**Hand-over after customer visit: tunnel AGV with trolley**

The customer moves crates of parts from store to assembly line. People push the trolleys today, and he wants that walking gone. He needs a low-profile AGV that drives under a trolley, couples by itself, tows it forwards and lets go at the station. We supply the matching trolley too.

**Numbers**
- About 200 sets a year. This is a cheap product; cost counts in every choice.
- Towed mass 500 kg, trolley and goods together.
- At least 40 m/min on the straight with full load.
- One 8-hour shift on a charge, out loaded and back alone. 24 V system, charged in place by plug.
- Bends of 1 m radius, measured at the guide line.
- Must stay parked, loaded, on a 2° slope.
- Coupled train at most 1.6 m long and 1.2 m wide, anything that swings out included.
- Vehicle and empty trolley together no more than 180 kg, for the goods lift.

**Site**
- Dry indoor concrete, with dips and rises up to 8 mm.
- Magnetic guide tape, 30 or 50 mm wide, and 125 kHz tags are already on the floor. Doors open by radio.
- People share the aisles. It must stop before it reaches someone, and anyone must be able to stop it from either end.

**Trolley**
- Carries the customer's crate, 712 x 480 x 412 mm, and loose goods.
- Deck no higher than 500 mm. Also pushed by hand, with the grip between 750 and 1,000 mm.

**Upkeep**
- The customer's fitter changes drive tyres and batteries on site.
- If it dies in an aisle, one person must be able to push it away, even with a flat battery.

**Design reasoning**

## What the wheels must pull

I allow about 140 kg for the vehicle, so 640 kg moves. At 3.2% resistance from rest that takes 640 × 9.81 × 0.032 = 201 N. Pulling away at 0.33 m/s² adds 211 N, so a start needs 412 N. Holding on 2° takes 219 N.

The tyres must grip more than 412 N. With polyurethane on dry concrete at 0.68, 740 N on the drive wheels gives 500 N. That 500 N is also the worst pull on the coupling.

## Main choices

| Question | Chosen | Rejected, and why |
|---|---|---|
| Steering | Two driven wheels on one free swivel, 773 mm ahead of a fixed rear axle | A fixed pair at the walls turns the train with 2 × 250 N × 0.165 m = 83 N m; the swivel gives up to 500 × 0.773 = 387 N m. One steered wheel needs a steering motor. |
| Motors | Beside the axle, one ahead and one behind, with chains | In line with the wheels: 2 × 150 mm of motor and 2 × 40 mm of wheel make 380 mm; the body has 374 mm inside. |
| Drive load | Sprung | A rigid drive hangs between the support wheels over a dip. |
| Coupling | Pin raised by springs, pressed down by a crank | A 5 mm/s actuator takes 10 s for 50 mm. |
| Battery | Two 12 V, 55 Ah lead blocks | Lithium is lighter but dearer, and the weight helps to keep the castors down. |
| Body | Folded, welded sheet | A moulded shell needs tools that 200 a year won't repay. |

## A drive unit that turns inside the body

Each 150 W motor gives 0.48 N m at 3,000 rpm. A 20:1 gearhead and 14:21 sprockets make 30:1. At 80% efficiency that is 11.5 N m and 100 rpm at a 150 mm wheel, or 47 m/min. The drives are rated at 11 N m, so the pair pulls 2 × 11 / 0.075 = 293 N continuously. The 22 N m peak exceeds the grip, so the tyres slip first.

The unit sweeps a radius of about 179 mm between walls at 187 mm. It turns on a double-row tapered roller bearing, 35 x 65 x 35 mm, and stops at ±90°. Two pins below let the axle rock 3.1° each way, or 15 mm across the 276 mm track.

Motor and sensor leads pass through the 22 mm bore of an acetal liner. With about 670 mm free, a 90° turn twists them about 135° a metre, of 180° rated. That saves a slip ring.

## Constant grip on a poor floor

The central spring is soft: 4.5 N/mm, compressed 103 mm, for 463 N. The unit's weight, about 28 kg, brings the wheels to 740 N. Travel is 10 mm down and 20 mm up.

One preloaded size 25 ball slide guides it, so there is no second guide to align. A 500 N pull at the floor, 211 mm below the block, makes 106 N m, of 320 N m rated.

An actuator can lift the wheels 17 mm clear. Spring and weight then make about 820 N on 135 mm arms. Through the 72 mm lever that asks 820 × 135 / 72 = 1,540 N, of 2,500 N rated. A hexagon key through the right side does the same without power.

## Staying upright

The drive rocks, so only the castors and rear wheels keep the body level. They stand wide, at 236 and 328 mm track. The batteries sit close behind the drive. A 500 N pull at 341 mm height takes 500 × 0.341 / 1.122 = 152 N off the castors, which carry an estimated 229 N. In bends the motors are held to rated pull, because full grip sideways could tip the body.

## Finding and holding the trolley

Flared rails under the trolley bring four guide rollers to within 4 mm a side. A V entry leads the 25 mm pin into a 28 mm slot, and two sprung pawls shut behind it. The pin bends at its bush with 500 × 50 = 25,000 N mm, or 16 MPa.

If the pin rises under the plate instead of the slot, only its springs push. Pressing it down against them takes up to 2.5 N m at the crank before friction, of 4 N m rated. The worm gear holds without a brake.

The trolley is a frame of 35 mm square tube on four braked castors. Their sweep leaves over 90 mm beside the vehicle. The 930 x 960 mm deck takes the crate with room for loose goods.

## Materials and processes at 200 a year

| Pieces | Material | Process and what it asks |
|---|---|---|
| Sides, bulkheads, nose, floor, bridges | S235 | Laser, fold (the pin bridge stays flat), weld, powder coat; inside radius equals thickness |
| Lids | Stainless 304, 2.5 mm | Laser, countersink |
| Slide plate, slide post | S235 | Cut plate, then milled grooves |
| Drive sides and ends | S235; aluminium 6061-T6 | Laser, tapped edges |
| Axle block, hubs, sprockets, covers | C45 | Turn or bore in one chucking; broach keyways |
| Wheel and swivel shafts | 42CrMo4 | Turn, mill, grind seats |
| Tow pin | Hardened shaft | Face, groove, grind |
| Pin block, crank, lift arms | S355 | Laser, ream where a fit needs it |
| Liner, wiper flange | Acetal | Turn |
| Trolley frame | S235 tube | Saw, weld, powder coat |
| Catch plate; pawls | S355; 450 HB wear steel | Laser, drill |

Motors, actuator, slide, bearings, chains, wheels, sensors and switchgear are bought. The control board is our own.

## Stopping for people

Stop buttons on ledge and tail, and the bumper edge, open a latching relay that removes torque and sets the brakes. After a touch of the edge the train still rolls 0.40 to 0.47 m, so the edge can't stand in for the scanner. The scanner's near zone acts on a second relay, which resets itself. The drivers then ramp down at 0.65 m/s²: 0.785² / (2 × 0.65) = 0.47 m, inside a 0.9 m zone. That leaves 0.43 m, or 0.55 s, for scanner, relay and drivers to react, which isn't shown yet.

## Wiring, assembly and service

Most nose cables and the lift's follow the right wall, and most drive leads the left, so the batteries lift out between them. The board reads the tape and tags, and a radio calls the doors.

The coated frame takes its grommets first, then the lift shaft. The drive unit goes in from below, then the actuator, pin module, support wheels, electrics and batteries; lids and guide rollers come last. Drive wheels come out through side hatches with the drive lifted.

## Check against the brief

| Target | Verdict |
|---|---|
| Tow 500 kg | Met by calculation: 412 N needed, 500 N grip. The trolley weighs an estimated 66 kg, leaving about 430 kg for goods and crate. |
| Couples and lets go by itself | Sprung pin, catch and trolley sensor are there; to be tested, with the castor brakes off |
| 40 m/min | Met: 47 |
| 8 h shift | To be tested. 1,056 Wh over an estimated 106 to 128 W, at 1.5 to 2% resistance once rolling, gives 8.2 to 10 h; towing without pause gives less than 8 h. That is for new blocks: worn to 80% they give 6.6 to 8 h, so larger ones or earlier changes must be worked out. |
| 1 m bends | Geometry met: 51° of steer, limit 75°. Sideways stability to be tested. |
| 2° parking | Met: brakes hold 2 × 0.4 × 30 / 0.075 = 320 N, against 219 N needed |
| 8 mm dips and rises | Travel met for one dip or rise at a time: 10 mm down, 20 mm up. A dip 0.35 m before a rise can take 8 + 8 × 773 / 1,122 = 13.5 mm down: the droop must grow unless the customer rules that out. Grip to be tested: in a dip about 440 N remains against 412 N, with slide drag counted. |
| Train 1.6 x 1.2 m | Met: 1.45 m, and about 1.06 m with castors swung out |
| Deck and grip heights | Met: 410 and 866 mm |
| 180 kg | Missed: about 205 kg estimated |
| Stopping for people | Not met with the present scanner; stopping distance to be tested |
| Stop at either end | Met: a button on the ledge and one on the tail |
| Tape, tags, doors, plug charging | Provided; to be tested on site |
| Tyres and batteries on site | Met: the lifted wheel's top, at 167 mm, passes the arch at 178 mm; the 229 mm batteries lift through 254 mm |
| Pushing it away | Means provided: a key releases the brakes, and the hand key lifts the drive; effort to be tested. At 3.2% a loaded train takes 201 N to start, so goods may have to come off first |
| Low cost | Not costed: the parts list must be priced before release |

The weakest point is the scanner: it is a cheap infrared type, not safety-rated, and stopping short of a person depends on it. A safety laser scanner of performance level d must take its place; it costs far more, and its room in the nose has to be worked out. The lead batteries weigh 33 kg, more than the whole excess mass. Shedding 25 kg takes a lithium pack and an aluminium trolley deck, both dearer, and leaves about 150 N on the castors, no more than a 500 N pull takes off. The motors must then be held to the 412 N of a start, which takes off 125 N. So I first ask the customer: may vehicle and trolley ride the lift one after the other, at about 139 and 66 kg? A loaded start in a bend is slow, since only 293 N is allowed there.

Open points, not yet in the model that follows:
- Scanner: holds up release; the vehicle can't run among people before it is changed.
- Mass: holds up release until the customer agrees to separate rides, or the 25 kg is off and a test shows that the castors stay down.
- Droop: must grow beyond 10 mm unless the customer rules out dips so near to rises.
- Batteries: larger blocks or earlier changes, so that worn ones still last the shift.

design.py (build123d, millimetres) builds the pieces and their assembly, and ends with product, the parts list, where each made piece names the folder of its shop programs. Its other words: bodies: what moves as one, the first standing still; joins: how the copies of a body hold; joints: a tree, each at 0 in the pose drawn; stops: copies that meet at the end of a range; loops: pins that close a linkage; couples: gears, screws, belts and cables; followers: pushed along until they touch; rolls: how it runs on the floor; springs: their two ends; cables: drawn only; order: each copy with the way it comes from, and how far; show: about six seconds of the product at work; along: threaded on before the wire is fixed; carries: the load of its use; yearly: how many are made in a year; spec: the ratings, loads, sizes and flows of such a product; drives: what moves each axis; tools: tool points with their payload. Part 1 of 5:

FILE: design.py
"""One-way tunnel towing AGV, 24 V, for 500 kg, coupled to its trolley. The nose points to -y."""

import math
from functools import cache

from build123d import *


UP, DOWN, RIGHT, LEFT, FORE, AFT = (0, 0, 1), (0, 0, -1), (1, 0, 0), (-1, 0, 0), (0, -1, 0), (0, 1, 0)
SIDES = (1, -1)


def at(x, y, z, way=UP):
    """A place whose z points along way."""
    return Location(Plane((x, y, z), x_dir=AFT if way[0] else RIGHT, z_dir=way))


def corners(w, h, x=0, y=0):
    return [(x + i * w / 2, y + j * h / 2) for i in SIDES for j in SIDES]


def circle_of(d, count, start=0):
    return [(d / 2 * math.cos(a), d / 2 * math.sin(a)) for k in range(count) for a in [math.radians(start + k * 360 / count)]]


def on(spots, z=0, way=UP):
    return [at(x, y, z, way) for x, y in spots]


# ISO metric coarse threads
PITCH = {3: 0.5, 4: 0.7, 5: 0.8, 6: 1, 8: 1.25, 10: 1.5}
CLEARANCE = {3: 3.4, 4: 4.5, 5: 5.5, 6: 6.6, 8: 9, 10: 11}
COUNTERSINK = {4: 9, 5: 11.3, 6: 13.5, 8: 18}
CLINCH_HOLE = {3: 4.2, 4: 5.4, 5: 6.4, 6: 8.7}
FINE_PITCH = 1  # M8, M12, M16 and M22 barrels of sensors and panel fittings
LEAD_IN, DOWEL_GRIP, BUSH_GRIP = 0.5, 0.03, 0.04
EDGE_BREAK = 0.3  # on the cut edges of large sheets that a hand meets
SHOULDER_THREAD = 13  # ISO 7379, M8 under a 10 shoulder

# Body
WIDTH, HEIGHT, SKIRT = 380, 300, 38
LENGTH = 1400
SKIN, WALL, LID = 2, 3, 2.5
TOP, INSIDE = HEIGHT - LID, WIDTH - 2 * WALL
FLANGE, EAR, EAR_LENGTH = 22, 35, 30  # top flange of a side, wider under the guide rollers
TOE, TOE_LENGTH, STEP_Z, CHIN_Z, BROW_Z, RECESS, LEDGE, LEDGE_SLOPE = 18, 45, 70, 153, 242, 75, 125, 4
NOSE = [(LEDGE, TOP), (LEDGE, BROW_Z + LEDGE * math.tan(math.radians(LEDGE_SLOPE))), (0, BROW_Z), (0, CHIN_Z),
        (RECESS, CHIN_Z), (RECESS, STEP_Z), (0, STEP_Z), (0, TOE)]
TAIL_Y = LENGTH - WALL
FRONT_BULKHEAD_Y, MIDDLE_BULKHEAD_Y, REAR_BULKHEAD_Y, BULKHEAD_FLANGE = 377, 760, 1044, 30  # the batteries stand between the last two, close behind the drive
CABLE_SLOT, CABLE_SLOT_X, CABLE_SLOT_Z = (44, 28), 158, 266  # by the walls, so that the batteries lift out past the cables
WALL_WAY, WALL_WAY_X, WALL_WAY_Z = 16, (-120, -75), 253  # for the batteries' leads
FLOOR_Z, FLOOR_END = SKIRT + WALL, 1288
ARCH, HATCH, HATCH_SCREWS = (270, 140), (320, 162), (296, 134)  # through the covered arches tyres are changed and chains tensioned

# Lids and guide rollers
LID_WIDTH, LID_GAP, LID_SCREW_X, LID_HOLE = 376, 1, 176, 5.5
SEAM_Y = [y + BULKHEAD_FLANGE / 2 for y in (MIDDLE_BULKHEAD_Y, REAR_BULKHEAD_Y)]
LID_SCREW_Y = (145, 330, 510, 690, 800, 1035, 1085, 1230, 1375)
FINGER_SLOT, FINGER_SLOT_Y = (32, 12), 168
ROLLER_D, ROLLER_H, ROLLER_HUB, ROLLER_X, ROLLER_COLLAR = 52, 16, 18, 166, 5
ROLLER_HUB_H = ROLLER_COLLAR + ROLLER_H - 2
ROLLER_Y = (190, 730)  # one pair or the other is always on the straight of the trolley's rails

# Controls: across the ledge and up its slope
HOLE_16, HOLE_22 = 16.2, 22.3  # IEC 60947-5-1 panel holes
DISPLAY, DISPLAY_WINDOW, DISPLAY_AT = (136, 76), (120, 62), (0, 68)
BUTTONS_AT = [(-103, 36 + 31 * k) for k in range(3)]  # start, halt and reset
STOP_AT, SELECTOR_AT, LAMP_AT = (103, 88), (103, 48), (146, 52)
SOUND_HOLE, SOUND_Z = 8, 274
SCANNER, SCANNER_Z = (70, 62, 50), 119
SCANNER_HOLES_AT = corners(50, 16, 0, 6)
SCANNER_LEAD_X, SCANNER_LEAD_Z, LEAD_HOLE = 50, 100, 9
SERVICE_WINDOW, SERVICE_X, PIN_KEY_X, SERVICE_Z = (34, 10), -114, -160, 118
BUMPER_Z, BUMPER_H, BUMPER_DEPTH, RAIL_H, RAIL_DEPTH = 30, 24, 13, 20, 8
BUMPER_SCREW_X, BUMPER_LEAD_X, RAIL_LEAD_HOLE = (-160, 0, 160), -120, 14
SWITCH_X, CHARGE_X, TAIL_STOP_X, RELEASE_X, ANTENNA_X, TAIL_FITTING_Z = -130, -65, 0, 65, 130, 235

# Support wheels, as far apart as the walls let them: the drive rocks, so they alone keep the body upright
CASTOR_X, CASTOR_Y, CASTOR_H, CASTOR_WHEEL, CASTOR_TRAIL, CASTOR_HOLES = 118, 195, 100, (75, 25), 26, (58, 58)
CASTOR_BEAM, CASTOR_BEAM_Y, CASTOR_BEAM_GAP = (164, 10), 178, (120, 143)  # the pin module rises through the gap
REAR_X, REAR_Y, REAR_H, REAR_WHEEL, REAR_HUB = 164, 1343, 128, (100, 32), (20, 36)
REAR_AXLE_D, REAR_JOURNAL, REAR_FLATS, REAR_CLIP_GROOVE = 25, 15, (20, 28), (12, 1.5)  # DIN 6799
REAR_AXLE_Z, REAR_SHOULDER_X, REAR_END_X = REAR_WHEEL[0] / 2, REAR_X - REAR_HUB[1] / 2, INSIDE / 2 - 1
REAR_GROOVE_X, AXLE_POST_X, AXLE_POST_Z = REAR_X + REAR_HUB[1] / 2, 128, REAR_AXLE_Z + REAR_FLATS[0] / 2
WHEEL_BEAM = (TAIL_Y - FLOOR_END + WALL, 8)
WHEEL_BEAM_Y = TAIL_Y - WHEEL_BEAM[0] / 2

# Tow pin
PIN_Y, PIN_D, PIN_STROKE = 320, 25, 50
WIPER_FLANGE_D, WIPER_FLANGE_H = 88, 14
# Pin module
PIN_LENGTH, PIN_GROOVE, WIPER, WIPER_LIP, WIPER_PCD = 140, (23, 6), (33, 5), (31.5, 2), 74
BUSHING_D, BUSHING_LENGTH, BUSHING_FLANGE, BUSHING_PCD = 40, 59, (62, 8), 51  # flanged bronze bush in the sizes of LMF25
PIN_BRIDGE, PIN_BRIDGE_Z = (100, 8), 283
HEAD_PLATE, HEAD_FRONT, HEAD_BOLTS = (150, 97, 8), 52, (124, 64)
PIN_BLOCK, BLOCK_FRONT = (100, 56.5, 15), 32.5
BLOCK_TOP = PIN_BRIDGE_Z + PIN_BRIDGE[1] - BUSHING_LENGTH - 0.5
BLOCK_Z, HEAD_Z = BLOCK_TOP - PIN_BLOCK[2], PIN_BRIDGE_Z - HEAD_PLATE[2]
GUIDE_X, GUIDE_D, GUIDE_LENGTH = 36, 10, 150
PIN_SPRING_Z = HEAD_Z - GUIDE_LENGTH + 2
PIN_SPRING = dict(wire=1.6, outer=20, active_coils=17, free_length=140, fitted_length=BLOCK_Z - PIN_SPRING_Z)  # each 32 N with the pin up, 63 N down
SLEEVE_D, SLEEVE_WALL, SLEEVE_LENGTH = 14, 1.5, BLOCK_Z - PIN_SPRING_Z - PIN_STROKE - 1.5
FOLLOWER_D, FOLLOWER_W, FOLLOWER_COLLAR, FOLLOWER_STUD, FOLLOWER_THREAD = 16, 11, 0.6, 16, 8  # CF6 cam follower
FOLLOWER_HOLE, FOLLOWER_WASHER = 6.02, (6.4, 10, 0.7)
CRANK_R, CRANK_T, CRANK_HUB, CRANK_BORE = PIN_STROKE / 2, 12, 26, 10
CRANK_Y, CRANK_Z = PIN_Y - BLOCK_FRONT - 1.5, BLOCK_TOP + FOLLOWER_D / 2 - CRANK_R
MOTOR_PLATE, MOTOR_PLATE_X, PIN_MOTOR_PILOT, PIN_MOTOR_PCD = 6, (-40, 0, 40), 20, 48
MOTOR_PLATE_Y, MOTOR_PLATE_ROW = PIN_Y - HEAD_FRONT, HEAD_Z + HEAD_PLATE[2] / 2 - CRANK_Z
PROX_LENGTH, PROX_GAP, PROX_LEAD = 40, 1.2, 2  # the gap is set by the barrel's thread
PIN_PROX_AT = [(44, z - CRANK_Z) for z in (BLOCK_TOP - PROX_LEAD, BLOCK_Z - PIN_STROKE + PROX_LEAD)]  # they switch just before each dead centre; the worm holds the crank where it stops
EYE_X, EYE_Y, EYE_LENGTH = 95, 330, 45

# Drive unit, about the swivel axis
DRIVE_Y, WHEEL_D, WHEEL_W, TRACK, TREAD = 570, 150, 40, 276, 12
AXLE_Z = WHEEL_D / 2
BOX_X, BOX_T, BOX_HALF, BOX_Z, BOX_TOP = 82, 8, 144, 34, 125
END_Y, END_T, END_SCREW_Z = 130, 10, (55, 107)
BOTTOM_T, BOTTOM_SCREW_Y, GUARD_SCREW_Y = 2, 87, (-87, 10)
AXLE_BLOCK, COVER_HOLES = 60, (46, 46)
BEARING_D, BEARING_OD, BEARING_W, BEARING_GAP = 20, 47, 14, 22  # 6204
BEARING_X, AXLE_RECESS = BOX_X - 2 * BEARING_W - BEARING_GAP, (40, 14)
COVER_D, COVER_T, END_FLOAT, SEAL = 82, 5, 0.3, (37, 7)
COLLAR_D, COLLAR_END, HUB_X, HUB_END = 26, 96, 117, 153
HUB_FLANGE, HUB_BOSS, HUB_PCD = (90, 10), 45, 68
KEY, KEY_LENGTH, KEY_X, KEYSEAT, KEYWAY = 6, 50, 125, 3.5, 2.8  # DIN 6885 A 6 x 6
END_WASHER, LOCK_WASHER = (28, 4), (8.4, 13, 0.8)
CHAIN_PITCH, CHAIN_ROLLER, CHAIN_INSIDE, CHAIN_PLATE, TOOTH_W = 9.525, 6.35, 5.72, 8.2, 5.3  # ISO 606 06B
CHAIN_X, CHAIN_LINKS, CHAIN_CENTRES, SMALL_TEETH, LARGE_TEETH = 103, 36, 87.5, 14, 21
TOOTH_TIPS, TOOTH_SEAT, TOOTH_BEVEL, SPROCKET_HUBS = {SMALL_TEETH: 46, LARGE_TEETH: 68}, 3.25, (4, 1), {SMALL_TEETH: 30, LARGE_TEETH: 40}
MOTOR_RISE = 2  # low enough for a key to pass under the chain to the gearhead's screw
MOTOR_Y, MOTOR_Z = math.sqrt(CHAIN_CENTRES ** 2 - MOTOR_RISE ** 2), AXLE_Z + MOTOR_RISE
GEARHEAD, GEARHEAD_LENGTH, GEARHEAD_PCD, GEARHEAD_PILOT, GEARHEAD_SHAFT = 80, 48, 94, 34, 15
GEARHEAD_KEY, GEARHEAD_KEYWAY = 5, 2.3  # DIN 6885 A 5 x 5
MOTOR_LENGTH, BRAKE_D, BRAKE_LENGTH, TENSION = 72, 56, 30, 5
GUARD_T, GUARD_X, GUARD_SPAN, GUARD_Z = 1.5, 114, (-122, 42), 45
TAPE_SENSOR, TAPE_Z, TAPE_SCREW_X, TAPE_SCREW_Z, TAPE_LEAD_X = (160, 17, 50), 28, 55, 62, -69
SENSOR_GUARD_TOP, SENSOR_GUARD_SCREW_Z, SENSOR_GUARD = 108, 98, (TAPE_SENSOR[1] + 1 + SKIN, TAPE_Z + TAPE_SENSOR[2] + 2 * SKIN)  # its depth and its roof
MOTOR_LEAD, LEAD_CLIP_AT, LEAD_CLIP, LEAD_POST = 8, (40.5, -15), (9, 1), 15
MOTOR_PLUG, TAPE_PLUG = (13, 20), (10, 12)  # round and keyed; each passes the swivel's liner beside the leads that lie there already

# Rock, swivel and suspension
ROCK_Z, ROCK_PIN, ROCK_BUSH, ROCKER_W, ROCKER_T, ROCKER_SCREWS = 130, (12, 24), 16, 40, 8, (18, 30)
FOOT_D, FOOT_FLATS, FOOT_SLOT, FOOT_BELOW, FOOT_ABOVE, FOOT_ROOF = 70, 59, 28, 23.3, 22, 8
FOOT_CORNER = math.sqrt(FOOT_D ** 2 - FOOT_SLOT ** 2) / 2
ROCK = math.degrees(math.asin((ROCK_Z - AXLE_Z - AXLE_BLOCK / 2) / math.hypot(FOOT_CORNER, FOOT_BELOW)) - math.atan2(FOOT_BELOW, FOOT_CORNER))
SWIVEL_D, SWIVEL_OD, SWIVEL_W, SWIVEL_Z = 35, 65, 35, 178  # double-row tapered roller bearing
SWIVEL_SEAT_D = SWIVEL_D + 0.01  # k6
SWIVEL_BORE, SWIVEL_NECK, SWIVEL_THREAD, SWIVEL_PITCH, SWIVEL_RELIEF = 25, 44, 13, 1.5, (32.6, 3)
LINER_BORE, LINER_GRIP, LINER_FLANGE, LINER_MOUTHS, LINER_Z = 22, 0.08, (32, 3), (1, 3), SWIVEL_Z + SWIVEL_W + SWIVEL_THREAD
LINER_LENGTH = LINER_Z - (ROCK_Z + FOOT_ABOVE - FOOT_ROOF) + LINER_MOUTHS[0]  # its lower lip stands out of the steel, into the foot's slot
HOUSING_D, HOUSING_LIP, HOUSING_PCD, SPIGOT, CLAMP_T = 86, 56, 76, (66, 7), 6
CARRIAGE, CARRIAGE_FRONT, CARRIAGE_Z, RAISE, DROOP = (136, 141, 10), 83, 165, 20, 10
CARRIAGE_TOP = CARRIAGE_Z + CARRIAGE[2]
SECTOR_T, SECTOR_LOBE, SECTOR_RIM, SECTOR_PCD, STOP_PIN = 5, (20, 74), (112, 152), 57, (12, 24)
STOP_PINS_AT = [(s * 44, -(SECTOR_LOBE[0] + STOP_PIN[0]) / 2) for s in SIDES]
STEER_PROX_ANGLE, STEER_LIMIT = 60, 75  # the sector's rim uncovers a switch from this limit on, up to the stop at 90
STEER_PROX_AT = [(s * r * math.sin(a), r * math.cos(a)) for s in SIDES for r, a in [(sum(SECTOR_RIM) / 4, math.radians(STEER_PROX_ANGLE))]]
BRIDGE_W, BRIDGE_T, BRIDGE_DEPTH, BRIDGE_WAY, BRIDGE_Z = 200, 5, 32, 60, 254
BRIDGE_BUSH_BORE, BRIDGE_BUSH_FLANGE = 52, (66, 2)
# One preloaded ball slide guides the carriage, so there is no second guide to line up. It bears 320 N m; 500 N at the tyres puts 106 N m on it, and it then drags about 55 N.
SLIDE_RAIL, SLIDE_PITCH, SLIDE_END = (23, 18, 120), 60, 25  # EGR25T, tapped from behind
SLIDE_BLOCK, SLIDE_BODY, SLIDE_H, SLIDE_HOLES, SLIDE_THREAD = (48, 26, 82.6), 59, 33, (35, 35), 9  # EGH25CA
SLIDE_Z, SLIDE_SEAT, SLIDE_PLAY = 211, 2, 0.08  # rail and block each lie in a milled groove
POST_W, POST_T, POST_NECK, POST_BACK, POST_SCREW_X, POST_DOWEL_X, POST_DOWEL = 128, 20, 36, 60, 52, 26, (10, 20)
POST_H, POST_SHOULDER, POST_Y = BRIDGE_Z + BRIDGE_T + DROOP - CARRIAGE_TOP, BRIDGE_Z - RAISE - CARRIAGE_TOP, -POST_BACK - POST_T / 2
SLIDE_RAIL_Y = SLIDE_SEAT - POST_BACK - POST_T
SLIDE_PLATE_T, SLIDE_PLATE_Y, SLIDE_PLATE_Z = 12, SLIDE_RAIL_Y - SLIDE_H + SLIDE_SEAT, 182  # its foot clears a lifted and rocked wheel
DROOP_STOP, DRIVER_HOLE = (50, 5), 14
SPRING_SEAT = (88, 6)
# The spring is soft, 4.5 N/mm, so that 10 of rise or dip under the drive moves only 45 N between its tyres and the support wheels.
DRIVE_SPRING = dict(wire=6.5, outer=103, active_coils=4.5, free_length=182, fitted_length=BRIDGE_Z - CARRIAGE_TOP)  # 460 N; with the unit's weight 740 N on the wheels

# Drive lift
LUG_T, LUG_W, LUG_SCREW_Y, LIFT_ROLLER_Z = 10, 44, 12, 216
LIFT_Y, LIFT_Z, LIFT_D, LIFT_JOURNAL, LIFT_BUSH = 705, 200, 22, 20, 23
ARM_T, ARM_HUB, ARM_X, LEVER_X, LEVER_R = 8, 38, 84, 135, 72
LIFT_STROKE = (-7, 9)  # set by the actuator's end switches: back, the arms lie 3 under the carriage's droop; out, they lift it to 3 short of its stop
ARM_FACE = LIFT_ROLLER_Z - FOLLOWER_D / 2 - LIFT_Z
LIFT_BLOCK_T, LIFT_BLOCK_H, LIFT_BOLT_Z, LIFT_PROX_AT = 15, 48, (-14, 14), (-70, -12)  # the arm covers the switch once it is drawn back
ARM_EDGE = LIFT_PROX_AT[1] + 6  # the arm's lower edge comes to the switch's axis only when the carriage is free for its whole droop
LIFT_BLOCK_RELIEF = 5  # under the bush and the switch, where a steered tyre passes with suspension and rock at their stops
LIFT_CHANNEL = (72, 25)
LIFT_BLOCK_X = (LEVER_X + ARM_T / 2 + 0.5, -ARM_X - ARM_T / 2 - 0.5 - LIFT_BLOCK_T)
ACTUATOR_Y, ACTUATOR_Z, CLEVIS_W, CLEVIS_PIN, ANCHOR_T, ANCHOR_H = 470, LIFT_Z + LEVER_R, 30, 10, 5, 28
SHELF, SHELF_TOP = (INSIDE / 2 - BRIDGE_W / 2, ACTUATOR_Y + ANCHOR_H / 2 - FRONT_BULKHEAD_Y - WALL, 6), BRIDGE_Z - BRIDGE_T
ANCHOR_LENGTH, CLEVIS_PLAY = 90, 0.6
HAND_DRIVE_Y, HAND_DRIVE_Z, HAND_DRIVE_KEY, HAND_DRIVE_HOLE = ACTUATOR_Y + 38, 240, 6, 11  # a hexagon key through the right side winds the drive up without power
CLIP_GROOVE = (8, 1.1)  # DIN 6799

# Electrics
BATTERY, BATTERY_Y, TRAY_LIP = (138, 229, 205), (MIDDLE_BULKHEAD_Y + BULKHEAD_FLANGE + REAR_BULKHEAD_Y) / 2, 25
BATTERY_PLAY, BATTERY_PAD = 4, (120, 18, 5)  # all round the blocks; the sponge pads take up 2 of over size, and press each against the bar between them
BATTERY_BAR, BATTERY_ROD_Y, BATTERY_ROD = (12, 150), 60, 220
BATTERY_X, BATTERY_Z = (BATTERY[0] + BATTERY_BAR[0]) / 2, FLOOR_Z + SKIN
PANEL, PANEL_Y, PANEL_LEG, PANEL_HOLES = (300, 195, 2), 1178, 60, (284, 179)
PANEL_TOP = FLOOR_Z + PANEL_LEG + PANEL[2]
BOARD, BOARD_R, BOARD_AT, BOARD_HOLES, BOARD_LEG = (150, 90, 1.6), 3, (58, 48), (140, 80), 10
BOARD_TOP = PANEL_TOP + BOARD_LEG + BOARD[2]
HEADER_PITCH = 3.81
HEADERS_AT = [(-52 + 26 * k, y) for y in (-36, 36) for k in range(5)]
HEADERS = dict(zip(("lowered", "swivel", "tape", "pin", "lift", "radio", "service", "relay", "supply", "drivers"), HEADERS_AT))
TRUNK_HEADER_AT, TRUNK_WAYS = (-67, 0), 16
DRIVERS_AT, DRIVER, DRIVER_EARS = [(-42, 22), (-80, 22)], (32, 112, 76), 124
CONTACTOR_AT, CONTACTOR, CONTACTOR_EARS = (-124, 30), (42, 50, 56), 62
FUSE_AT, FUSE, FUSE_EARS = (-126, -49), (24, 56, 26), 68
PLUG_AT, PLUG, PLUG_EARS = (-62, -70), (76, 36, 16), 88
DIN_RAIL_AT, DIN_RAIL, DIN_RAIL_HOLES = (64, -64), (150, 35, 7.5), 134  # EN 60715 TH 35
RADIO_X, EDGE_RELAY_X, RELAY_X, ZONE_RELAY_X, BRAKE_RELAY_X, CONVERTER_X = 119, 93, 69, 45, 29, 6
NOSE_BLOCK_Y, NOSE_BLOCK, NOSE_BLOCK_EARS = 120, (110, 28, 24), 122
BUSBAR_AT, BUSBAR, BUSBAR_EARS = (-70, -32), (76, 36, 28), 88  # on the wheel beam, with the branch fuses
BRANCH_AT, BRANCH, BRANCH_EARS = (20, -32), (30, 40, 26), 44
READER, READER_Y, READER_Z, READER_HOLES, READER_BOLTS = (80, 56, 24), 338, 40, 56, (40, 90)
EAR_T = 3
LANES = {  # where a cable passes the bulkheads: x, height over the slot's middle, and its diameter
    "trunk": (165, 6, 8), "stop": (163, -5, 6), "pin": (174, 1, 5), "lift": (172, -7, 5), "right limit": (152, 4, 3),
    "right motor": (-167, 5, MOTOR_LEAD), "left motor": (-157, 5, MOTOR_LEAD), "tape": (-162, -3, 5), "left limit": (-152, -5, 3), "lowered": (-157, -9, 3), "service": (-171, -5, 3)}
LOOP_X, LOOP_Y, LOOP_Z, LOOP_R = (-55, -145), -125, 273, (40, 36)  # the service loop of the drive unit's leads, about the swivel axis

# Trolley and crate
TUBE, TUBE_WALL, TUBE_R = 35, 2, 4
CART_W, CART_LENGTH, CART_Y, CART_DECK, CART_LIP, CART_BACK, CART_HANDLE = 930, 960, 200, 410, 28, 790, 866
CART_FRAME_Z = CART_DECK - SKIN - TUBE / 2
CART_UNDER, CART_MIDDLE = CART_FRAME_Z - TUBE / 2, CART_Y + CART_LENGTH / 2
LEG, FOOT_T, TIE = 110, 10, 20
CART_CASTOR_H, CART_WHEEL, CART_TRAIL, CART_HOLES = 190, (150, 45), 45, (85, 75)
LEGS_AT = corners(CART_W - LEG, CART_LENGTH - LEG, 0, CART_MIDDLE)
INNER_RAIL_X, CROSS_RAIL_Y = CART_W / 2 - LEG + TUBE / 2, (520, 730, 935)
BACK_W, BACK_Y = CART_W - 4 * SKIN, CART_Y + CART_LENGTH - TUBE / 2
PEDAL, PEDAL_TAB, PEDAL_W, PEDAL_TAB_W = [(-34, 152), (-60, 148), (-89, 96)], [(-37, 148), (-50, 82), (-72, 68)], 64, 36  # the castors' foot brake
HANDLE_D, HANDLE_R, HANDLE_W = 16, 20, 896
GUIDE_RAIL_X, GUIDE_RAIL_T, GUIDE_RAIL_Y, GUIDE_FLARE, GUIDE_ANGLE = 196, 5, (395, 1025), 145, 26
GUIDE_RAIL_Z = HEIGHT + ROLLER_COLLAR  # the rails pass over the lids, and only the rollers reach them
RAIL_BEARER_Y, GUSSET, GUSSET_LAP = 345, (70, 3), 27  # each flare is carried and gusseted near its tip
CRATE, CRATE_AT, CRATE_RIB_PITCH, CRATE_BANDS = (712, 480, 412), (42, 765), 171, (130, 250, 372)

# Catch, about the pin
CATCH, CATCH_FRONT, CATCH_Z, CATCH_SLOT, CATCH_THROAT, CATCH_LEAD = (220, 185, 8), 35, 333, 28, 55, 40
CATCH_TOP, CATCH_POST_X, CATCH_POST_D = CATCH_Z + CATCH[2], 92, 22
CATCH_POSTS_AT = [(s * CATCH_POST_X, y) for s in SIDES for y in (-17, 132)]
PAWL_PIVOT, PAWL_T, PAWL_W, PAWL_SWING, PAWL_SPRING_Y = (42, 80), 10, 20, 12, -38
PAWL_OUTLINE = [(-40, -65.5), (-26, -65.5), (PAWL_W / 2, -50), (PAWL_W / 2, 28), (0, 28), (-PAWL_W / 2, 10), (-PAWL_W / 2, -8), (-40, -56)]
PAWL_STOP, PAWL_STOP_Y, PAWL_SHOULDER, PAWL_SHIM = (10, 20), 22, 12, (10.1, 16, 1.5)
REFLECTOR, REFLECTOR_Y = (26, 120, 3), 57  # its aft end halts the vehicle with the pin in the mouth of the catch
SPRING_BLOCK, SPRING_POCKET = (20, 28, 12), (7, 12)
SPRING_BLOCK_X = PAWL_W / 2 * math.cos(math.radians(PAWL_SWING)) - PAWL_OUTLINE[2][1] * math.sin(math.radians(PAWL_SWING))
PAWL_SPRING = dict(wire=0.6, outer=6.4, active_coils=10, free_length=28, fitted_length=round(SPRING_BLOCK_X + SPRING_POCKET[1] - PAWL_W / 2, 2))


# ---------------------------------------------------------------- features

def block(x, y, z, mode=Mode.ADD):
    """A box between pairs of coordinates; a single size is centred."""
    x, y, z = ((-v / 2, v / 2) if not isinstance(v, tuple) else v for v in (x, y, z))
    with Locations((sum(x) / 2, sum(y) / 2, sum(z) / 2)):
        Box(abs(x[1] - x[0]), abs(y[1] - y[0]), abs(z[1] - z[0]), mode=mode)


def boss(d, z0, z1, places=(Location(),), mode=Mode.ADD):
    with Locations(*(place * Pos(0, 0, (z0 + z1) / 2) for place in places)):
        Cylinder(d / 2, abs(z1 - z0), mode=mode)


def holes(places, d, depth=None):
    with Locations(*places):
        Hole(d / 2, depth)


def tapped(places, m, depth):
    """Blind tapped holes, drilled three pitches deeper."""
    holes(places, m, depth)
    holes(places, m - PITCH[m], depth + 3 * PITCH[m])


def countersunk(places, m, depth, d=None):
    with Locations(*places):
        CounterSinkHole((d or CLEARANCE[m]) / 2, COUNTERSINK[m] / 2, depth, 90)


def rounded(points, radii):
    """A polygon with a radius at each corner; 0 leaves it sharp."""
    with BuildSketch() as sketch:
        Polygon(*points, align=None)
        for point, radius in zip(points, radii):
            if radius:
                fillet(sketch.vertices().sort_by_distance(point)[0], radius)
    return sketch.sketch


def oblong(w, h, r, x=0, y=0):
    with BuildSketch() as sketch:
        with Locations((x, y)):
            RectangleRounded(w, h, r) if r else Rectangle(w, h)
    return sketch.sketch


def link(d0, d1, length):
    """The outline round a circle at the origin and another further up y."""
    lean = math.asin((d0 - d1) / 2 / length)
    with BuildSketch() as sketch:
        Circle(d0 / 2)
        with Locations((0, length)):
            Circle(d1 / 2)
        Polygon(*[(s * d / 2 * math.cos(lean), y + d / 2 * math.sin(lean)) for s, d, y in ((1, d0, 0), (1, d1, length), (-1, d1, length), (-1, d0, 0))], align=None)
    return sketch.sketch


def inset(points, t):
    """The line that runs t to the left of points, and the turn at each point (positive to the left)."""
    ways = [math.atan2(b[1] - a[1], b[0] - a[0]) for a, b in zip(points, points[1:])]
    turns = [0, *((b - a + math.pi) % math.tau - math.pi for a, b in zip(ways, ways[1:])), 0]
    return [(x - t * math.sin(way + turn / 2) / math.cos(turn / 2), y + t * math.cos(way + turn / 2) / math.cos(turn / 2))
            for (x, y), way, turn in zip(points, [ways[0], *ways], turns)], turns


def folded(points, t):
    """The section of a folded sheet that lies to the left of points; the inside radius is its thickness."""
    other, turns = inset(points, t)
    near = [0 if not turn else 2 * t if turn > 0 else t for turn in turns]
    return rounded([*points, *other[::-1]], [*near, *(r and 3 * t - r for r in near[::-1])])


def turned(*points):
    """Revolves a half section, given as (diameter, z), about z."""
    revolve(Plane.XZ * rounded([(d / 2, z) for d, z in points], ()), Axis.Z)


def ring(outside, inside, z0, z1, edge=LEAD_IN):
    """A turned ring with its edges broken."""
    turned((inside, z0 + edge), (inside + 2 * edge, z0), (outside - 2 * edge, z0), (outside, z0 + edge),
           (outside, z1 - edge), (outside - 2 * edge, z1), (inside + 2 * edge, z1), (inside, z1 - edge))


def hexagon(flats, z0, z1, mode=Mode.ADD):
    with BuildSketch(Plane.XY.offset(z0)) as sketch:
        RegularPolygon(flats / 2, 6, major_radius=False)
    extrude(sketch.sketch, amount=z1 - z0, mode=mode)


def window(w, h, x=0, y=0, plane=Plane.XY):
    """Lightens a plate."""
    extrude(plane * oblong(w, h, 15, x, y), amount=4 * WALL, both=True, mode=Mode.SUBTRACT)


def slots(spots, length, width, t):
    with BuildSketch() as sketch:
        with Locations(*spots):
            SlotOverall(length, width)
    extrude(sketch.sketch, amount=t, mode=Mode.SUBTRACT)


def break_edges(t, size):
    """Chamfers both sides of the cuts through a sheet; a size of 0 leaves it as the laser cuts it."""
    across = lambda line: abs(line.length - t) < 0.001
    if size:
        chamfer([line for cut in faces() if any(map(across, cut.edges())) for line in cut.edges() if not across(line)], size)


def ears_at(span, x=0, y=0, along=0):
    """The two fixing holes of a unit, along x (0) or y (1)."""
    return [(x + s * span / 2 * (1 - along), y + s * span / 2 * along) for s in SIDES]


# ---------------------------------------------------------------- frame and lids

LEDGE_PLANE = Plane((0, 0, BROW_Z)).rotated((LEDGE_SLOPE, 0, 0))


def on_ledge(*spots):
    return [LEDGE_PLANE.location * Pos(x, y) for x, y in spots]


HATCH_Z = SKIRT + HATCH[1] / 2


def side_wall(edge):
    """The right wall, from its outer face: the nose's outline, the wheel arch, and a top flange for the lids."""
    nose, _ = inset(NOSE, SKIN)
    arch = [(DRIVE_Y + s * ARCH[0] / 2, SKIRT + high) for s, high in ((-1, 0), (-1, ARCH[1]), (1, ARCH[1]), (1, 0))]
    outline = rounded([*nose, (TOE_LENGTH, TOE), (RECESS, SKIRT), *arch, (TAIL_Y, SKIRT), (TAIL_Y, TOP)],
                      [0, 2 * SKIN, SKIN, SKIN, 0, 2 * SKIN, SKIN, 0, 10, 10, 3, 20, 20, 3])
    ears = [(-x, y + way * (EAR_LENGTH / 2 + EAR - x)) for y in ROLLER_Y for x, way in ((FLANGE, -1), (EAR, -1), (EAR, 1), (FLANGE, 1))]
    with BuildPart() as part:
        extrude(Plane.XZ * folded([(0, TOE), (0, TOP), (-EAR - 1, TOP)], WALL), amount=TAIL_Y, dir=AFT)
        extrude(Plane.YZ * outline, amount=2 * EAR, both=True, mode=Mode.INTERSECT)
        extrude(rounded([(1, 0), (-FLANGE, 0), *ears, (-FLANGE, TAIL_Y), (1, TAIL_Y)], [0, 0, *[5] * len(ears)]), amount=HEIGHT, dir=UP, mode=Mode.INTERSECT)
        break_edges(WALL, edge)
        holes(on([(LID_SCREW_X - WIDTH / 2, y) for y in LID_SCREW_Y], TOP), CLINCH_HOLE[4], 2 * WALL)
        holes(on([(ROLLER_X - WIDTH / 2, y) for y in ROLLER_Y], TOP), CLINCH_HOLE[6], 2 * WALL)
        holes([at(0, y, z, RIGHT) for y, z in corners(*HATCH_SCREWS, DRIVE_Y, HATCH_Z)], CLINCH_HOLE[4], 2 * WALL)
    return part.part


@cache
def make_right_side(edge=EDGE_BREAK):
    with BuildPart() as part:
        add(side_wall(edge))
        holes([at(0, HAND_DRIVE_Y, HAND_DRIVE_Z, RIGHT)], HAND_DRIVE_HOLE, 2 * WALL)
    return part.part


@cache
def make_left_side(edge=EDGE_BREAK):
    with BuildPart() as part:
        add(side_wall(edge))
        mirror(about=Plane.YZ, mode=Mode.REPLACE)
    return part.part


@cache
def make_side_hatch(edge=EDGE_BREAK):
    with BuildPart() as part:
        extrude(oblong(*HATCH, 8), amount=SKIN)
        break_edges(SKIN, edge)
        holes(on(corners(*HATCH_SCREWS)), CLEARANCE[5])
    return part.part


def end_outline(bottom):
    """Seen from an end, the top corners follow the bends of the sides."""
    return rounded([(-WIDTH / 2, bottom), (WIDTH / 2, bottom), (WIDTH / 2, TOP), (-WIDTH / 2, TOP)], [0, 0, 2 * WALL, 2 * WALL])


@cache
def make_nose_hood(edge=EDGE_BREAK):
    with BuildPart() as part:
        extrude(Plane.YZ * folded(NOSE[:5], SKIN), amount=WIDTH / 2, both=True)
        extrude(Plane.XZ * end_outline(0), amount=2 * LEDGE, dir=AFT, mode=Mode.INTERSECT)
        break_edges(SKIN, edge)
        extrude(LEDGE_PLANE * oblong(*DISPLAY_WINDOW, 1, *DISPLAY_AT), amount=2 * SKIN, both=True, mode=Mode.SUBTRACT)
        holes(on_ledge(*BUTTONS_AT), HOLE_16, 2 * SKIN)
        holes(on_ledge(STOP_AT, SELECTOR_AT, LAMP_AT), HOLE_22, 2 * SKIN)
        holes([at(0, LEDGE, SOUND_Z, FORE)], SOUND_HOLE, 2 * SKIN)
    return part.part


LEAD_WAYS = [at(SCANNER_LEAD_X, RECESS, SCANNER_LEAD_Z, FORE), at(BUMPER_LEAD_X, 0, BUMPER_Z, FORE)]


@cache
def make_nose_step(edge=EDGE_BREAK):
    with BuildPart() as part:
        extrude(Plane.YZ * folded([(RECESS, CHIN_Z + SKIN), *NOSE[5:]], SKIN), amount=WIDTH / 2, both=True)
        break_edges(SKIN, edge)
        extrude(Plane.XZ.offset(-RECESS) * oblong(*SERVICE_WINDOW, 1, SERVICE_X, SERVICE_Z), amount=2 * SKIN, both=True, mode=Mode.SUBTRACT)
        holes([at(PIN_KEY_X, RECESS, SERVICE_Z, FORE)], HOLE_16, 2 * SKIN)
        holes(LEAD_WAYS, LEAD_HOLE, 2 * SKIN)
        holes([at(x, RECESS, SCANNER_Z + z, FORE) for x, z in SCANNER_HOLES_AT], CLEARANCE[4], 2 * SKIN)
        holes([at(x, 0, BUMPER_Z, FORE) for x in BUMPER_SCREW_X], CLINCH_HOLE[4], 2 * SKIN)
    return part.part


@cache
def make_tail_plate(edge=EDGE_BREAK):
    with BuildPart() as part:
        extrude(end_outline(SKIRT), amount=WALL)
        break_edges(WALL, edge)
        holes(on([(x, TAIL_FITTING_Z) for x in (SWITCH_X, CHARGE_X, TAIL_STOP_X, RELEASE_X)]), HOLE_22)
        holes(on([(ANTENNA_X, TAIL_FITTING_Z)]), HOLE_16)
    return part.part


def bulkhead(bottom):
    """A cross wall whose top flange lies between those of the sides."""
    half, neck, shoulder = INSIDE / 2, WIDTH / 2 - FLANGE - WALL, TOP - 3 * WALL
    outline = rounded([(-half, bottom), (half, bottom), (half, shoulder), (neck, shoulder), (neck, HEIGHT), (-neck, HEIGHT), (-neck, shoulder), (-half, shoulder)],
                      [0, 0, 0, 2, 0, 0, 2, 0])
    extrude(Plane.YZ * folded([(BULKHEAD_FLANGE, TOP), (0, TOP), (0, bottom)], WALL), amount=WIDTH / 2, both=True)
    extrude(Plane.XZ * outline, amount=2 * BULKHEAD_FLANGE, both=True, mode=Mode.INTERSECT)


def cable_slots():
    with BuildSketch(Plane.XZ) as sketch:
        with Locations(*[(s * CABLE_SLOT_X, CABLE_SLOT_Z) for s in SIDES]):
            SlotOverall(*CABLE_SLOT)
    extrude(sketch.sketch, amount=2 * WALL, both=True, mode=Mode.SUBTRACT)


@cache
def make_front_bulkhead(edge=EDGE_BREAK):
    with BuildPart() as part:
        bulkhead(SKIRT)
        window(280, 105, 0, 162, Plane.XZ)
        break_edges(WALL, edge)
        cable_slots()
        holes([at(x, 0, z, FORE) for x, z in ears_at(SLIDE_HOLES[0], 0, SLIDE_Z + SLIDE_HOLES[1] / 2)], DRIVER_HOLE, 2 * WALL)  # for the slide block's upper screws
        holes([at(s * READER_BOLTS[0] / 2, 0, READER_BOLTS[1], FORE) for s in SIDES], CLINCH_HOLE[5], 2 * WALL)
    return part.part


LIFT_BOLTS_AT = [(x + LIFT_BLOCK_T / 2, z) for x in LIFT_BLOCK_X for z in LIFT_BOLT_Z]


@cache
def make_middle_bulkhead(edge=EDGE_BREAK):
    with BuildPart() as part:
        bulkhead(SKIRT)
        break_edges(WALL, edge)
        cable_slots()
        holes([at(x, 0, LIFT_Z + z, FORE) for x, z in LIFT_BOLTS_AT], CLEARANCE[8], 2 * WALL)
    return part.part


@cache
def make_lift_channel():
    """Behind the middle bulkhead; it takes the actuator's thrust from the bearing blocks to the sides."""
    half, deep = LIFT_CHANNEL[0] / 2, LIFT_CHANNEL[1]
    with BuildPart() as part:
        extrude(Plane.YZ * folded([(deep, half), (0, half), (0, -half), (deep, -half)], WALL), amount=INSIDE / 2, both=True)
        holes([at(x, 0, z, FORE) for x, z in LIFT_BOLTS_AT], CLEARANCE[8], 2 * WALL)
    return part.part


@cache
def make_rear_bulkhead(edge=EDGE_BREAK):
    with BuildPart() as part:
        bulkhead(FLOOR_Z)
        window(290, 166, 0, 149, Plane.XZ)
        break_edges(WALL, edge)
        cable_slots()
        holes([at(x, 0, WALL_WAY_Z, FORE) for x in WALL_WAY_X], WALL_WAY, 2 * WALL)
    return part.part


@cache
def make_floor():
    start = MIDDLE_BULKHEAD_Y + WALL
    with BuildPart() as part:
        extrude(Plane.YZ * folded([(0, 0), (FLOOR_END - start, 0), (FLOOR_END - start, REAR_H - SKIRT)], WALL), amount=INSIDE / 2, both=True)
        holes(on(corners(*PANEL_HOLES, 0, PANEL_Y - start)), CLINCH_HOLE[5], 2 * WALL)
    return part.part


@cache
def make_battery_tray():
    x, y = (size + BATTERY_PLAY + SKIN for size in (BATTERY_X + BATTERY[0] / 2, BATTERY[1] / 2))
    with BuildPart() as part:
        for plane, half, across in ((Plane.XZ, x, y), (Plane.YZ, y, x)):
            extrude(plane * folded([(-half, TRAY_LIP), (-half, 0), (half, 0), (half, TRAY_LIP)], SKIN), amount=across - 4 * SKIN, both=True)
        notches = part.edges().filter_by(Axis.Z)
        fillet([notches.sort_by_distance((i, j, SKIN / 2))[0] for i, j in corners(2 * x - 8 * SKIN, 2 * y - 8 * SKIN)], 1.5 * SKIN)
        window(2 * x - 60, 2 * y - 60)
    return part.part


@cache
def make_battery_bar():
    """On the floor between the blocks; the clamp's rods stand in it."""
    size, length = BATTERY_BAR
    with BuildPart() as part:
        block(size, length, (0, size))
        holes(on(ears_at(2 * BATTERY_ROD_Y, along=1)), 6)
    return part.part


@cache
def make_castor_beam(edge=EDGE_BREAK):
    with BuildPart() as part:
        half, tongue = CASTOR_BEAM[0] / 2, NOSE_BLOCK_EARS / 2 + 10
        side = [(INSIDE / 2, half), (INSIDE / 2, -half / 2), (tongue + half / 2, -half / 2), (tongue, -half)]
        extrude(rounded([(s * x, y) for s in SIDES for x, y in side[::-s]], ()), amount=CASTOR_BEAM[1], dir=UP)
        extrude(oblong(CASTOR_BEAM_GAP[0], 2 * CASTOR_BEAM[0], 12, 0, CASTOR_BEAM_GAP[1] - CASTOR_BEAM_Y + CASTOR_BEAM[0]), amount=CASTOR_BEAM[1], mode=Mode.SUBTRACT)
        break_edges(CASTOR_BEAM[1], edge)
        holes(on([spot for s in SIDES for spot in corners(*CASTOR_HOLES, s * CASTOR_X, CASTOR_Y - CASTOR_BEAM_Y)]), 6)
        holes(on(ears_at(NOSE_BLOCK_EARS, 0, NOSE_BLOCK_Y - CASTOR_BEAM_Y)), 4)
    return part.part


@cache
def make_wheel_beam():
    with BuildPart() as part:
        extrude(oblong(INSIDE, WHEEL_BEAM[0], 0), amount=WHEEL_BEAM[1])
        window(170, 48, 0, 18)
        holes(on(ears_at(BUSBAR_EARS, *BUSBAR_AT) + ears_at(BRANCH_EARS, *BRANCH_AT)), 4)
    return part.part


@cache
def make_axle_post():
    length = REAR_H - AXLE_POST_Z
    with BuildPart() as part:
        turned((0, 0), (REAR_AXLE_D - 1, 0), (REAR_AXLE_D, LEAD_IN), (REAR_AXLE_D, length), (0, length))
        tapped([at(0, 0, 0, DOWN)], 8, 18)
    return part.part


@cache
def make_rear_axle():
    """Along z about its middle; two screws hold its flats to the posts, and it drops out with both wheels."""
    d, (groove, width), (flats, across) = REAR_JOURNAL - 0.03, REAR_CLIP_GROOVE, REAR_FLATS
    half = [(REAR_AXLE_D, REAR_SHOULDER_X - LEAD_IN), (REAR_AXLE_D - 1, REAR_SHOULDER_X), (d, REAR_SHOULDER_X), (d, REAR_GROOVE_X), (groove, REAR_GROOVE_X),
            (groove, REAR_GROOVE_X + width), (d, REAR_GROOVE_X + width), (d, REAR_END_X - LEAD_IN), (d - 1, REAR_END_X), (0, REAR_END_X)]
    with BuildPart() as part:
        turned(*[(size, s * z) for s in SIDES for size, z in half[::s]])
        with Locations(*[(0, y, z) for y, z in corners(flats + REAR_AXLE_D, 2 * AXLE_POST_X)]):
            Box(REAR_AXLE_D, REAR_AXLE_D, across, mode=Mode.SUBTRACT)
        holes([at(0, 0, s * AXLE_POST_X, AFT) for s in SIDES], CLEARANCE[8])
    return part.part


@cache
def make_pin_bridge():
    with BuildPart() as part:
        extrude(oblong(INSIDE, PIN_BRIDGE[0], 0), amount=PIN_BRIDGE[1])
        for s in SIDES:
            window(58, 64, s * 142)
        holes([Location()], BUSHING_FLANGE[0] + 0.8)
        slots([(0, 0)], 2 * GUIDE_X + 12, 12, PIN_BRIDGE[1])  # room for the guide screws' ends
        holes(on(corners(*HEAD_BOLTS)), 8)
        holes(on(circle_of(WIPER_PCD, 4, 45)), 4)
        holes(on([(EYE_X, EYE_Y - PIN_Y)]), 12)
    return part.part


BUSHING_SCREWS_AT = circle_of(BUSHING_PCD, 4, 45)


@cache
def make_drive_bridge():
    """Its flanges are deeper at the front, where they carry the slide plate."""
    half, end, low, foot = BRIDGE_W / 2, MIDDLE_BULKHEAD_Y - DRIVE_Y, BRIDGE_T - BRIDGE_DEPTH, SLIDE_PLATE_Z - BRIDGE_Z
    cheek, way = SLIDE_PLATE_Y + 8, POST_T + SLIDE_RAIL[1] + 2
    side = rounded([(-end, foot), (cheek, foot), (cheek + 25, low), (end, low), (end, 2 * BRIDGE_T), (-end, 2 * BRIDGE_T)], [0, 5, 10])
    with BuildPart() as part:
        extrude(Plane.XZ * folded([(half, foot), (half, BRIDGE_T), (-half, BRIDGE_T), (-half, foot)], BRIDGE_T), amount=end, both=True)
        extrude(Plane.YZ * side, amount=BRIDGE_W, both=True, mode=Mode.INTERSECT)
        holes([Location()], BRIDGE_WAY)
        extrude(oblong(POST_NECK + 4, way, 3, 0, 2 - POST_BACK - way / 2), amount=BRIDGE_T, mode=Mode.SUBTRACT)
        holes(on(STEER_PROX_AT), 20)
    return part.part


@cache
def make_slide_plate():
    """Across the drive bridge, from the middle of the slide block; its corners are clipped for the bridge's bends."""
    half, low, high, clip = BRIDGE_W / 2 - BRIDGE_T, SLIDE_PLATE_Z - SLIDE_Z, BRIDGE_Z - SLIDE_Z, BRIDGE_T + 1
    with BuildPart() as part:
        extrude(rounded([(s * x, y) for s in SIDES for x, y in [(half, low), (half, high - clip), (half - clip, high)][::s]], ()), amount=SLIDE_PLATE_T, dir=UP)
        block(SLIDE_BLOCK[0] + SLIDE_PLAY, (low, high), (0, SLIDE_SEAT), Mode.SUBTRACT)
        holes(on(corners(*SLIDE_HOLES)), CLEARANCE[6])
    return part.part


@cache
def make_spring_seat():
    with BuildPart() as part:
        boss(SPRING_SEAT[0], 0, SPRING_SEAT[1])
        holes([Location()], BRIDGE_WAY + 8)
    return part.part


@cache
def make_anchor_shelf():
    """Between the drive bridge and the right side, to which it takes the actuator's thrust in its own plane."""
    with BuildPart() as part:
        extrude(oblong(*SHELF[:2], 0), amount=SHELF[2])
    return part.part


@cache
def make_actuator_anchor():
    half, foot = ANCHOR_H / 2, SHELF_TOP - ACTUATOR_Z
    toe = half - ANCHOR_LENGTH
    with BuildPart() as part:
        extrude(rounded([(half, foot), (half, half), (-half, half), (toe, foot + 8), (toe, foot)], [0, half - 1, half, 3, 0]), amount=ANCHOR_T)
        holes([Location()], CLEVIS_PIN + 0.2)
    return part.part


LID_SPANS = [(LEDGE, SEAM_Y[0] - LID_GAP / 2), (SEAM_Y[0] + LID_GAP / 2, SEAM_Y[1] - LID_GAP / 2), (SEAM_Y[1] + LID_GAP / 2, LENGTH)]


def lid(start, end, slot_y, edge):
    """A lid with its finger slot, from the middle of its front edge."""
    extrude(oblong(LID_WIDTH, end - start, 3, 0, (end - start) / 2), amount=LID)
    slots([(0, slot_y)], *FINGER_SLOT, LID)
    break_edges(LID, edge)
    countersunk(on([(s * LID_SCREW_X, y - start) for s in SIDES for y in LID_SCREW_Y if start < y < end], LID), 4, 2 * LID, d=LID_HOLE)
    for y in ROLLER_Y:
        if start < y < end:
            holes(on([(s * ROLLER_X, y - start) for s in SIDES]), CLEARANCE[6])

@cache
def make_front_lid(edge=EDGE_BREAK):
    with BuildPart() as part:
        lid(*LID_SPANS[0], FINGER_SLOT_Y - LEDGE, edge)
        holes(on([(0, PIN_Y - LEDGE)]), WIPER_FLANGE_D + 2)
        holes(on([(EYE_X, EYE_Y - LEDGE)]), 14)
    return part.part


@cache
def make_middle_lid(edge=EDGE_BREAK):
    with BuildPart() as part:
        lid(*LID_SPANS[1], FINGER_SLOT_Y - LEDGE, edge)
    return part.part


@cache
def make_rear_lid(edge=EDGE_BREAK):
    with BuildPart() as part:
        lid(*LID_SPANS[2], LENGTH - LID_SPANS[2][0] - FINGER_SLOT_Y + LEDGE, edge)
    return part.part


RAIL_WALL, RAIL_MOUTH = 1.8, 9
RAIL_SECTION = [(-y, s * z) for s in SIDES for y, z in [(0, RAIL_H / 2), (RAIL_DEPTH, RAIL_H / 2), (RAIL_DEPTH, RAIL_MOUTH / 2), (RAIL_DEPTH - RAIL_WALL, RAIL_MOUTH / 2),
                                                       (RAIL_DEPTH - RAIL_WALL, RAIL_H / 2 - RAIL_WALL), (RAIL_WALL, RAIL_H / 2 - RAIL_WALL)][::s]]


@cache
def make_bumper_rail():
    with BuildPart() as part:
        extrude(Plane.YZ * rounded(RAIL_SECTION, ()), amount=WIDTH / 2, both=True)
        holes([at(x, 0, 0, FORE) for x in BUMPER_SCREW_X], CLEARANCE[4], 2 * RAIL_WALL)
        holes([at(BUMPER_LEAD_X, 0, 0, FORE)], RAIL_LEAD_HOLE, 2 * RAIL_WALL)
    return part.part


@cache
def make_scanner_bracket():
    half, reach = SCANNER[2] / 2 + SKIN, SCANNER[1] + 2 * SKIN
    with BuildPart() as part:
        extrude(Plane.YZ * folded([(-reach, -half), (0, -half), (0, half), (-reach, half)], SKIN), amount=SCANNER[0] / 2 + 3, both=True)
        extrude(oblong(SCANNER[0] + 6, 2 * reach, 6), amount=half, both=True, mode=Mode.INTERSECT)
        holes([at(x, 0, z, FORE) for x, z in SCANNER_HOLES_AT], CLEARANCE[4], 2 * SKIN)
    return part.part


@cache
def make_reader_bracket():
    reach, rise = FRONT_BULKHEAD_Y - READER_Y, READER_BOLTS[1] - READER_Z - READER[2]
    with BuildPart() as part:
        extrude(Plane.YZ * folded([(-reach - 12, 0), (0, 0), (0, rise + 12)], SKIN), amount=READER[0] / 2, both=True)
        holes([at(s * READER_BOLTS[0] / 2, 0, rise, FORE) for s in SIDES], CLEARANCE[5], 2 * SKIN)
        holes(on(ears_at(READER_HOLES, 0, -reach)), CLEARANCE[4], 2 * SKIN)
    return part.part


@cache
def make_battery_clamp():
    with BuildPart() as part:
        extrude(Plane.XZ * folded([(-24, 20), (-24, 0), (24, 0), (24, 20)], WALL), amount=BATTERY_ROD_Y + 11, both=True)
        holes(on([(0, s * BATTERY_ROD_Y) for s in SIDES]), CLEARANCE[6])
    return part.part


UNIT_SCREWS_AT = [*(spot for place in DRIVERS_AT for spot in ears_at(DRIVER_EARS, *place, 1)), *ears_at(CONTACTOR_EARS, *CONTACTOR_AT, 1),
                  *ears_at(FUSE_EARS, *FUSE_AT, 1), *ears_at(PLUG_EARS, *PLUG_AT)]
RAIL_SCREWS_AT = ears_at(DIN_RAIL_HOLES, *DIN_RAIL_AT)


@cache
def make_electrical_plate():
    with BuildPart() as part:
        extrude(oblong(*PANEL[:2], 4), amount=PANEL[2])
        holes(on(corners(*PANEL_HOLES)), CLEARANCE[5])
        holes(on(UNIT_SCREWS_AT + RAIL_SCREWS_AT), CLINCH_HOLE[4])
        holes(on(corners(*BOARD_HOLES, *BOARD_AT)), CLINCH_HOLE[3])
    return part.part


@cache
def make_control_board():
    with BuildPart() as part:
        extrude(oblong(*BOARD[:2], BOARD_R), amount=BOARD[2])
        holes(on(corners(*BOARD_HOLES)), 3.2)
    return part.part


# ---------------------------------------------------------------- tow pin

PIN_GROOVE_Z = [1 + (PIN_BLOCK[2] - s * PIN_GROOVE[1]) / 2 for s in SIDES]  # takes the set screw's tip


@cache
def make_tow_pin():
    low, high = PIN_GROOVE_Z
    with BuildPart() as part:
        turned((0, 0), (PIN_D - 2, 0), (PIN_D, 1), (PIN_D, low), (PIN_GROOVE[0], low), (PIN_GROOVE[0], high), (PIN_D, high),
               (PIN_D, PIN_LENGTH - 2), (PIN_D - 4, PIN_LENGTH), (0, PIN_LENGTH))
    return part.part


WIPER_Z = WIPER_FLANGE_H - WIPER_LIP[1] - WIPER[1]


@cache
def make_wiper_flange():
    """The wiper snaps into a groove under a lip."""
    d, h, bore, (lip, t) = WIPER_FLANGE_D, WIPER_FLANGE_H, PIN_D + 1, WIPER_LIP
    with BuildPart() as part:
        turned((bore, 0), (d, 0), (d, h - 1), (d - 2, h), (lip + 1, h), (lip, h - LEAD_IN), (lip, h - t), (WIPER[0], h - t), (WIPER[0], WIPER_Z), (bore, WIPER_Z))
        countersunk(on(circle_of(WIPER_PCD, 4, 45), h), 4, h + 1)
    return part.part


@cache
def make_pin_head_plate():
    w, length, t = HEAD_PLATE
    with BuildPart() as part:
        extrude(oblong(w, length, 5, 0, length / 2 - HEAD_FRONT), amount=t)
        holes([Location()], BUSHING_D + 0.4)
        holes(on(BUSHING_SCREWS_AT), 5)
        holes(on(ears_at(2 * GUIDE_X)), 8)
        holes(on(corners(*HEAD_BOLTS)), CLEARANCE[8])
        tapped([at(x, -HEAD_FRONT, t / 2, FORE) for x in MOTOR_PLATE_X], 4, 12)
    return part.part


@cache
def make_pin_motor_plate():
    low, high = PIN_PROX_AT[1][1] - 14, MOTOR_PLATE_ROW + 9
    with BuildPart() as part:
        extrude(oblong(114, high - low, 6, 0, (high + low) / 2), amount=MOTOR_PLATE)
        holes([Location()], PIN_MOTOR_PILOT + 0.3)
        countersunk(on(circle_of(PIN_MOTOR_PCD, 4, 45), 0, DOWN), 5, MOTOR_PLATE + 1)  # the follower's nut sweeps over them
        holes(on([(x, MOTOR_PLATE_ROW) for x in MOTOR_PLATE_X]), CLEARANCE[4])
        holes(on(PIN_PROX_AT), 8)
    return part.part


@cache
def make_pin_block():
    w, length, t = PIN_BLOCK
    with BuildPart() as part:
        extrude(oblong(w, length, 4, 0, length / 2 - BLOCK_FRONT), amount=t)
        holes([Location()], PIN_D + 0.03)
        holes(on(ears_at(2 * GUIDE_X)), GUIDE_D + 0.3)
        holes([at(0, length - BLOCK_FRONT, t / 2, AFT)], 6, length - BLOCK_FRONT)
    return part.part


@cache
def make_pin_crank():
    with BuildPart() as part:
        extrude(link(CRANK_HUB, 20, CRANK_R), amount=CRANK_T)
        holes([Location()], CRANK_BORE)
        holes(on([(0, CRANK_R)]), FOLLOWER_HOLE)
        holes([at(0, -CRANK_HUB / 2, CRANK_T / 2, FORE)], 5, CRANK_HUB / 2)
    return part.part


@cache
def make_stop_sleeve():
    with BuildPart() as part:
        boss(SLEEVE_D, 0, SLEEVE_LENGTH)
        holes([Location()], SLEEVE_D - 2 * SLEEVE_WALL)
    return part.part


def coil(spring):
    with BuildPart() as part:
        boss(spring["outer"], 0, spring["fitted_length"])
        holes([Location()], spring["outer"] - 2 * spring["wire"])
    return part.part


@cache
def make_pin_spring():
    return coil(PIN_SPRING)


# ---------------------------------------------------------------- drive unit

GEARHEAD_SCREWS_AT = circle_of(GEARHEAD_PCD, 4, 45)


@cache
def make_drive_side():
    """Drawn flat: x along the vehicle, y up from the floor."""
    with BuildPart() as part:
        extrude(oblong(2 * BOX_HALF, BOX_TOP - BOX_Z, 4, 0, (BOX_TOP + BOX_Z) / 2), amount=BOX_T)
        holes(on([(0, AXLE_Z)]), BEARING_OD + 0.3)
        holes(on(corners(*COVER_HOLES, 0, AXLE_Z)), CLEARANCE[6])
        # the gearmotor slides in its slots to tension the chain
        slots([(-MOTOR_Y, MOTOR_Z)], GEARHEAD_PILOT + 0.4 + TENSION, GEARHEAD_PILOT + 0.4, BOX_T)
        slots([(x - MOTOR_Y, y + MOTOR_Z) for x, y in GEARHEAD_SCREWS_AT], 7 + TENSION, 7, BOX_T)
        holes(on([(s * (END_Y + END_T / 2), z) for s in SIDES for z in END_SCREW_Z]), CLEARANCE[5])
        tapped([at(s * BOTTOM_SCREW_Y, BOX_Z, BOX_T / 2, FORE) for s in SIDES], 4, 9)
        tapped([at(y, BOX_TOP, BOX_T / 2, AFT) for y in GUARD_SCREW_Y], 4, 9)
    return part.part


@cache
def make_drive_end():
    with BuildPart() as part:
        extrude(oblong(2 * BOX_X, BOX_TOP - BOX_Z, 0, 0, (BOX_TOP + BOX_Z) / 2), amount=END_T)
        tapped([at(s * BOX_X, z, END_T / 2, (s, 0, 0)) for s in SIDES for z in END_SCREW_Z], 5, 14)
        holes(on([(s * TAPE_SCREW_X, z) for s in SIDES for z in (TAPE_SCREW_Z, SENSOR_GUARD_SCREW_Z)]), 4)
    return part.part


@cache
def make_drive_bottom():
    with BuildPart() as part:
        extrude(oblong(2 * BOX_X + 3 * BOX_T, 2 * (END_Y + END_T) - 2, 8), amount=BOTTOM_T)
        for s in SIDES:  # room for the dust covers
            extrude(oblong(2 * BOX_T, 50, 3, s * (BOX_X + 2 * BOX_T - 1)), amount=BOTTOM_T, mode=Mode.SUBTRACT)
        holes(on(corners(2 * BOX_X + BOX_T, 2 * BOTTOM_SCREW_Y)), CLEARANCE[4])
    return part.part


@cache
def make_axle_block():
    ends = [at(s * BOX_X, 0, 0, (s, 0, 0)) for s in SIDES]
    with BuildPart() as part:
        Box(2 * BOX_X, AXLE_BLOCK, AXLE_BLOCK)
        with Locations(*ends):
            CounterSinkHole(BEARING_OD / 2, BEARING_OD / 2 + LEAD_IN, BOX_X - BEARING_X, 90)
        holes(ends, AXLE_RECESS[0], BOX_X - BEARING_X + AXLE_RECESS[1])
        tapped([end * Pos(x, y) for end in ends for x, y in corners(*COVER_HOLES)], 6, 14)
        tapped([at(x, s * AXLE_BLOCK / 2, z, (0, s, 0)) for s in SIDES for x, z in corners(*ROCKER_SCREWS)], 6, 14)
        tapped(on([(s * LEAD_CLIP_AT[0], s * LEAD_CLIP_AT[1]) for s in SIDES], AXLE_BLOCK / 2), 4, 6)
    return part.part


@cache
def make_rocker_plate():
    drop = ROCK_Z - AXLE_Z
    with BuildPart() as part:
        with BuildSketch():
            Circle(ROCKER_W / 2)
            Rectangle(ROCKER_W, drop + ROCKER_SCREWS[1] / 2 + 11, align=(Align.CENTER, Align.MAX))
        extrude(amount=ROCKER_T)
        with Locations((0, 0, ROCKER_T)):
            CounterSinkHole(ROCK_BUSH / 2, ROCK_BUSH / 2 + LEAD_IN, None, 90)
        holes(on(corners(*ROCKER_SCREWS, 0, -drop)), CLEARANCE[6])
    return part.part
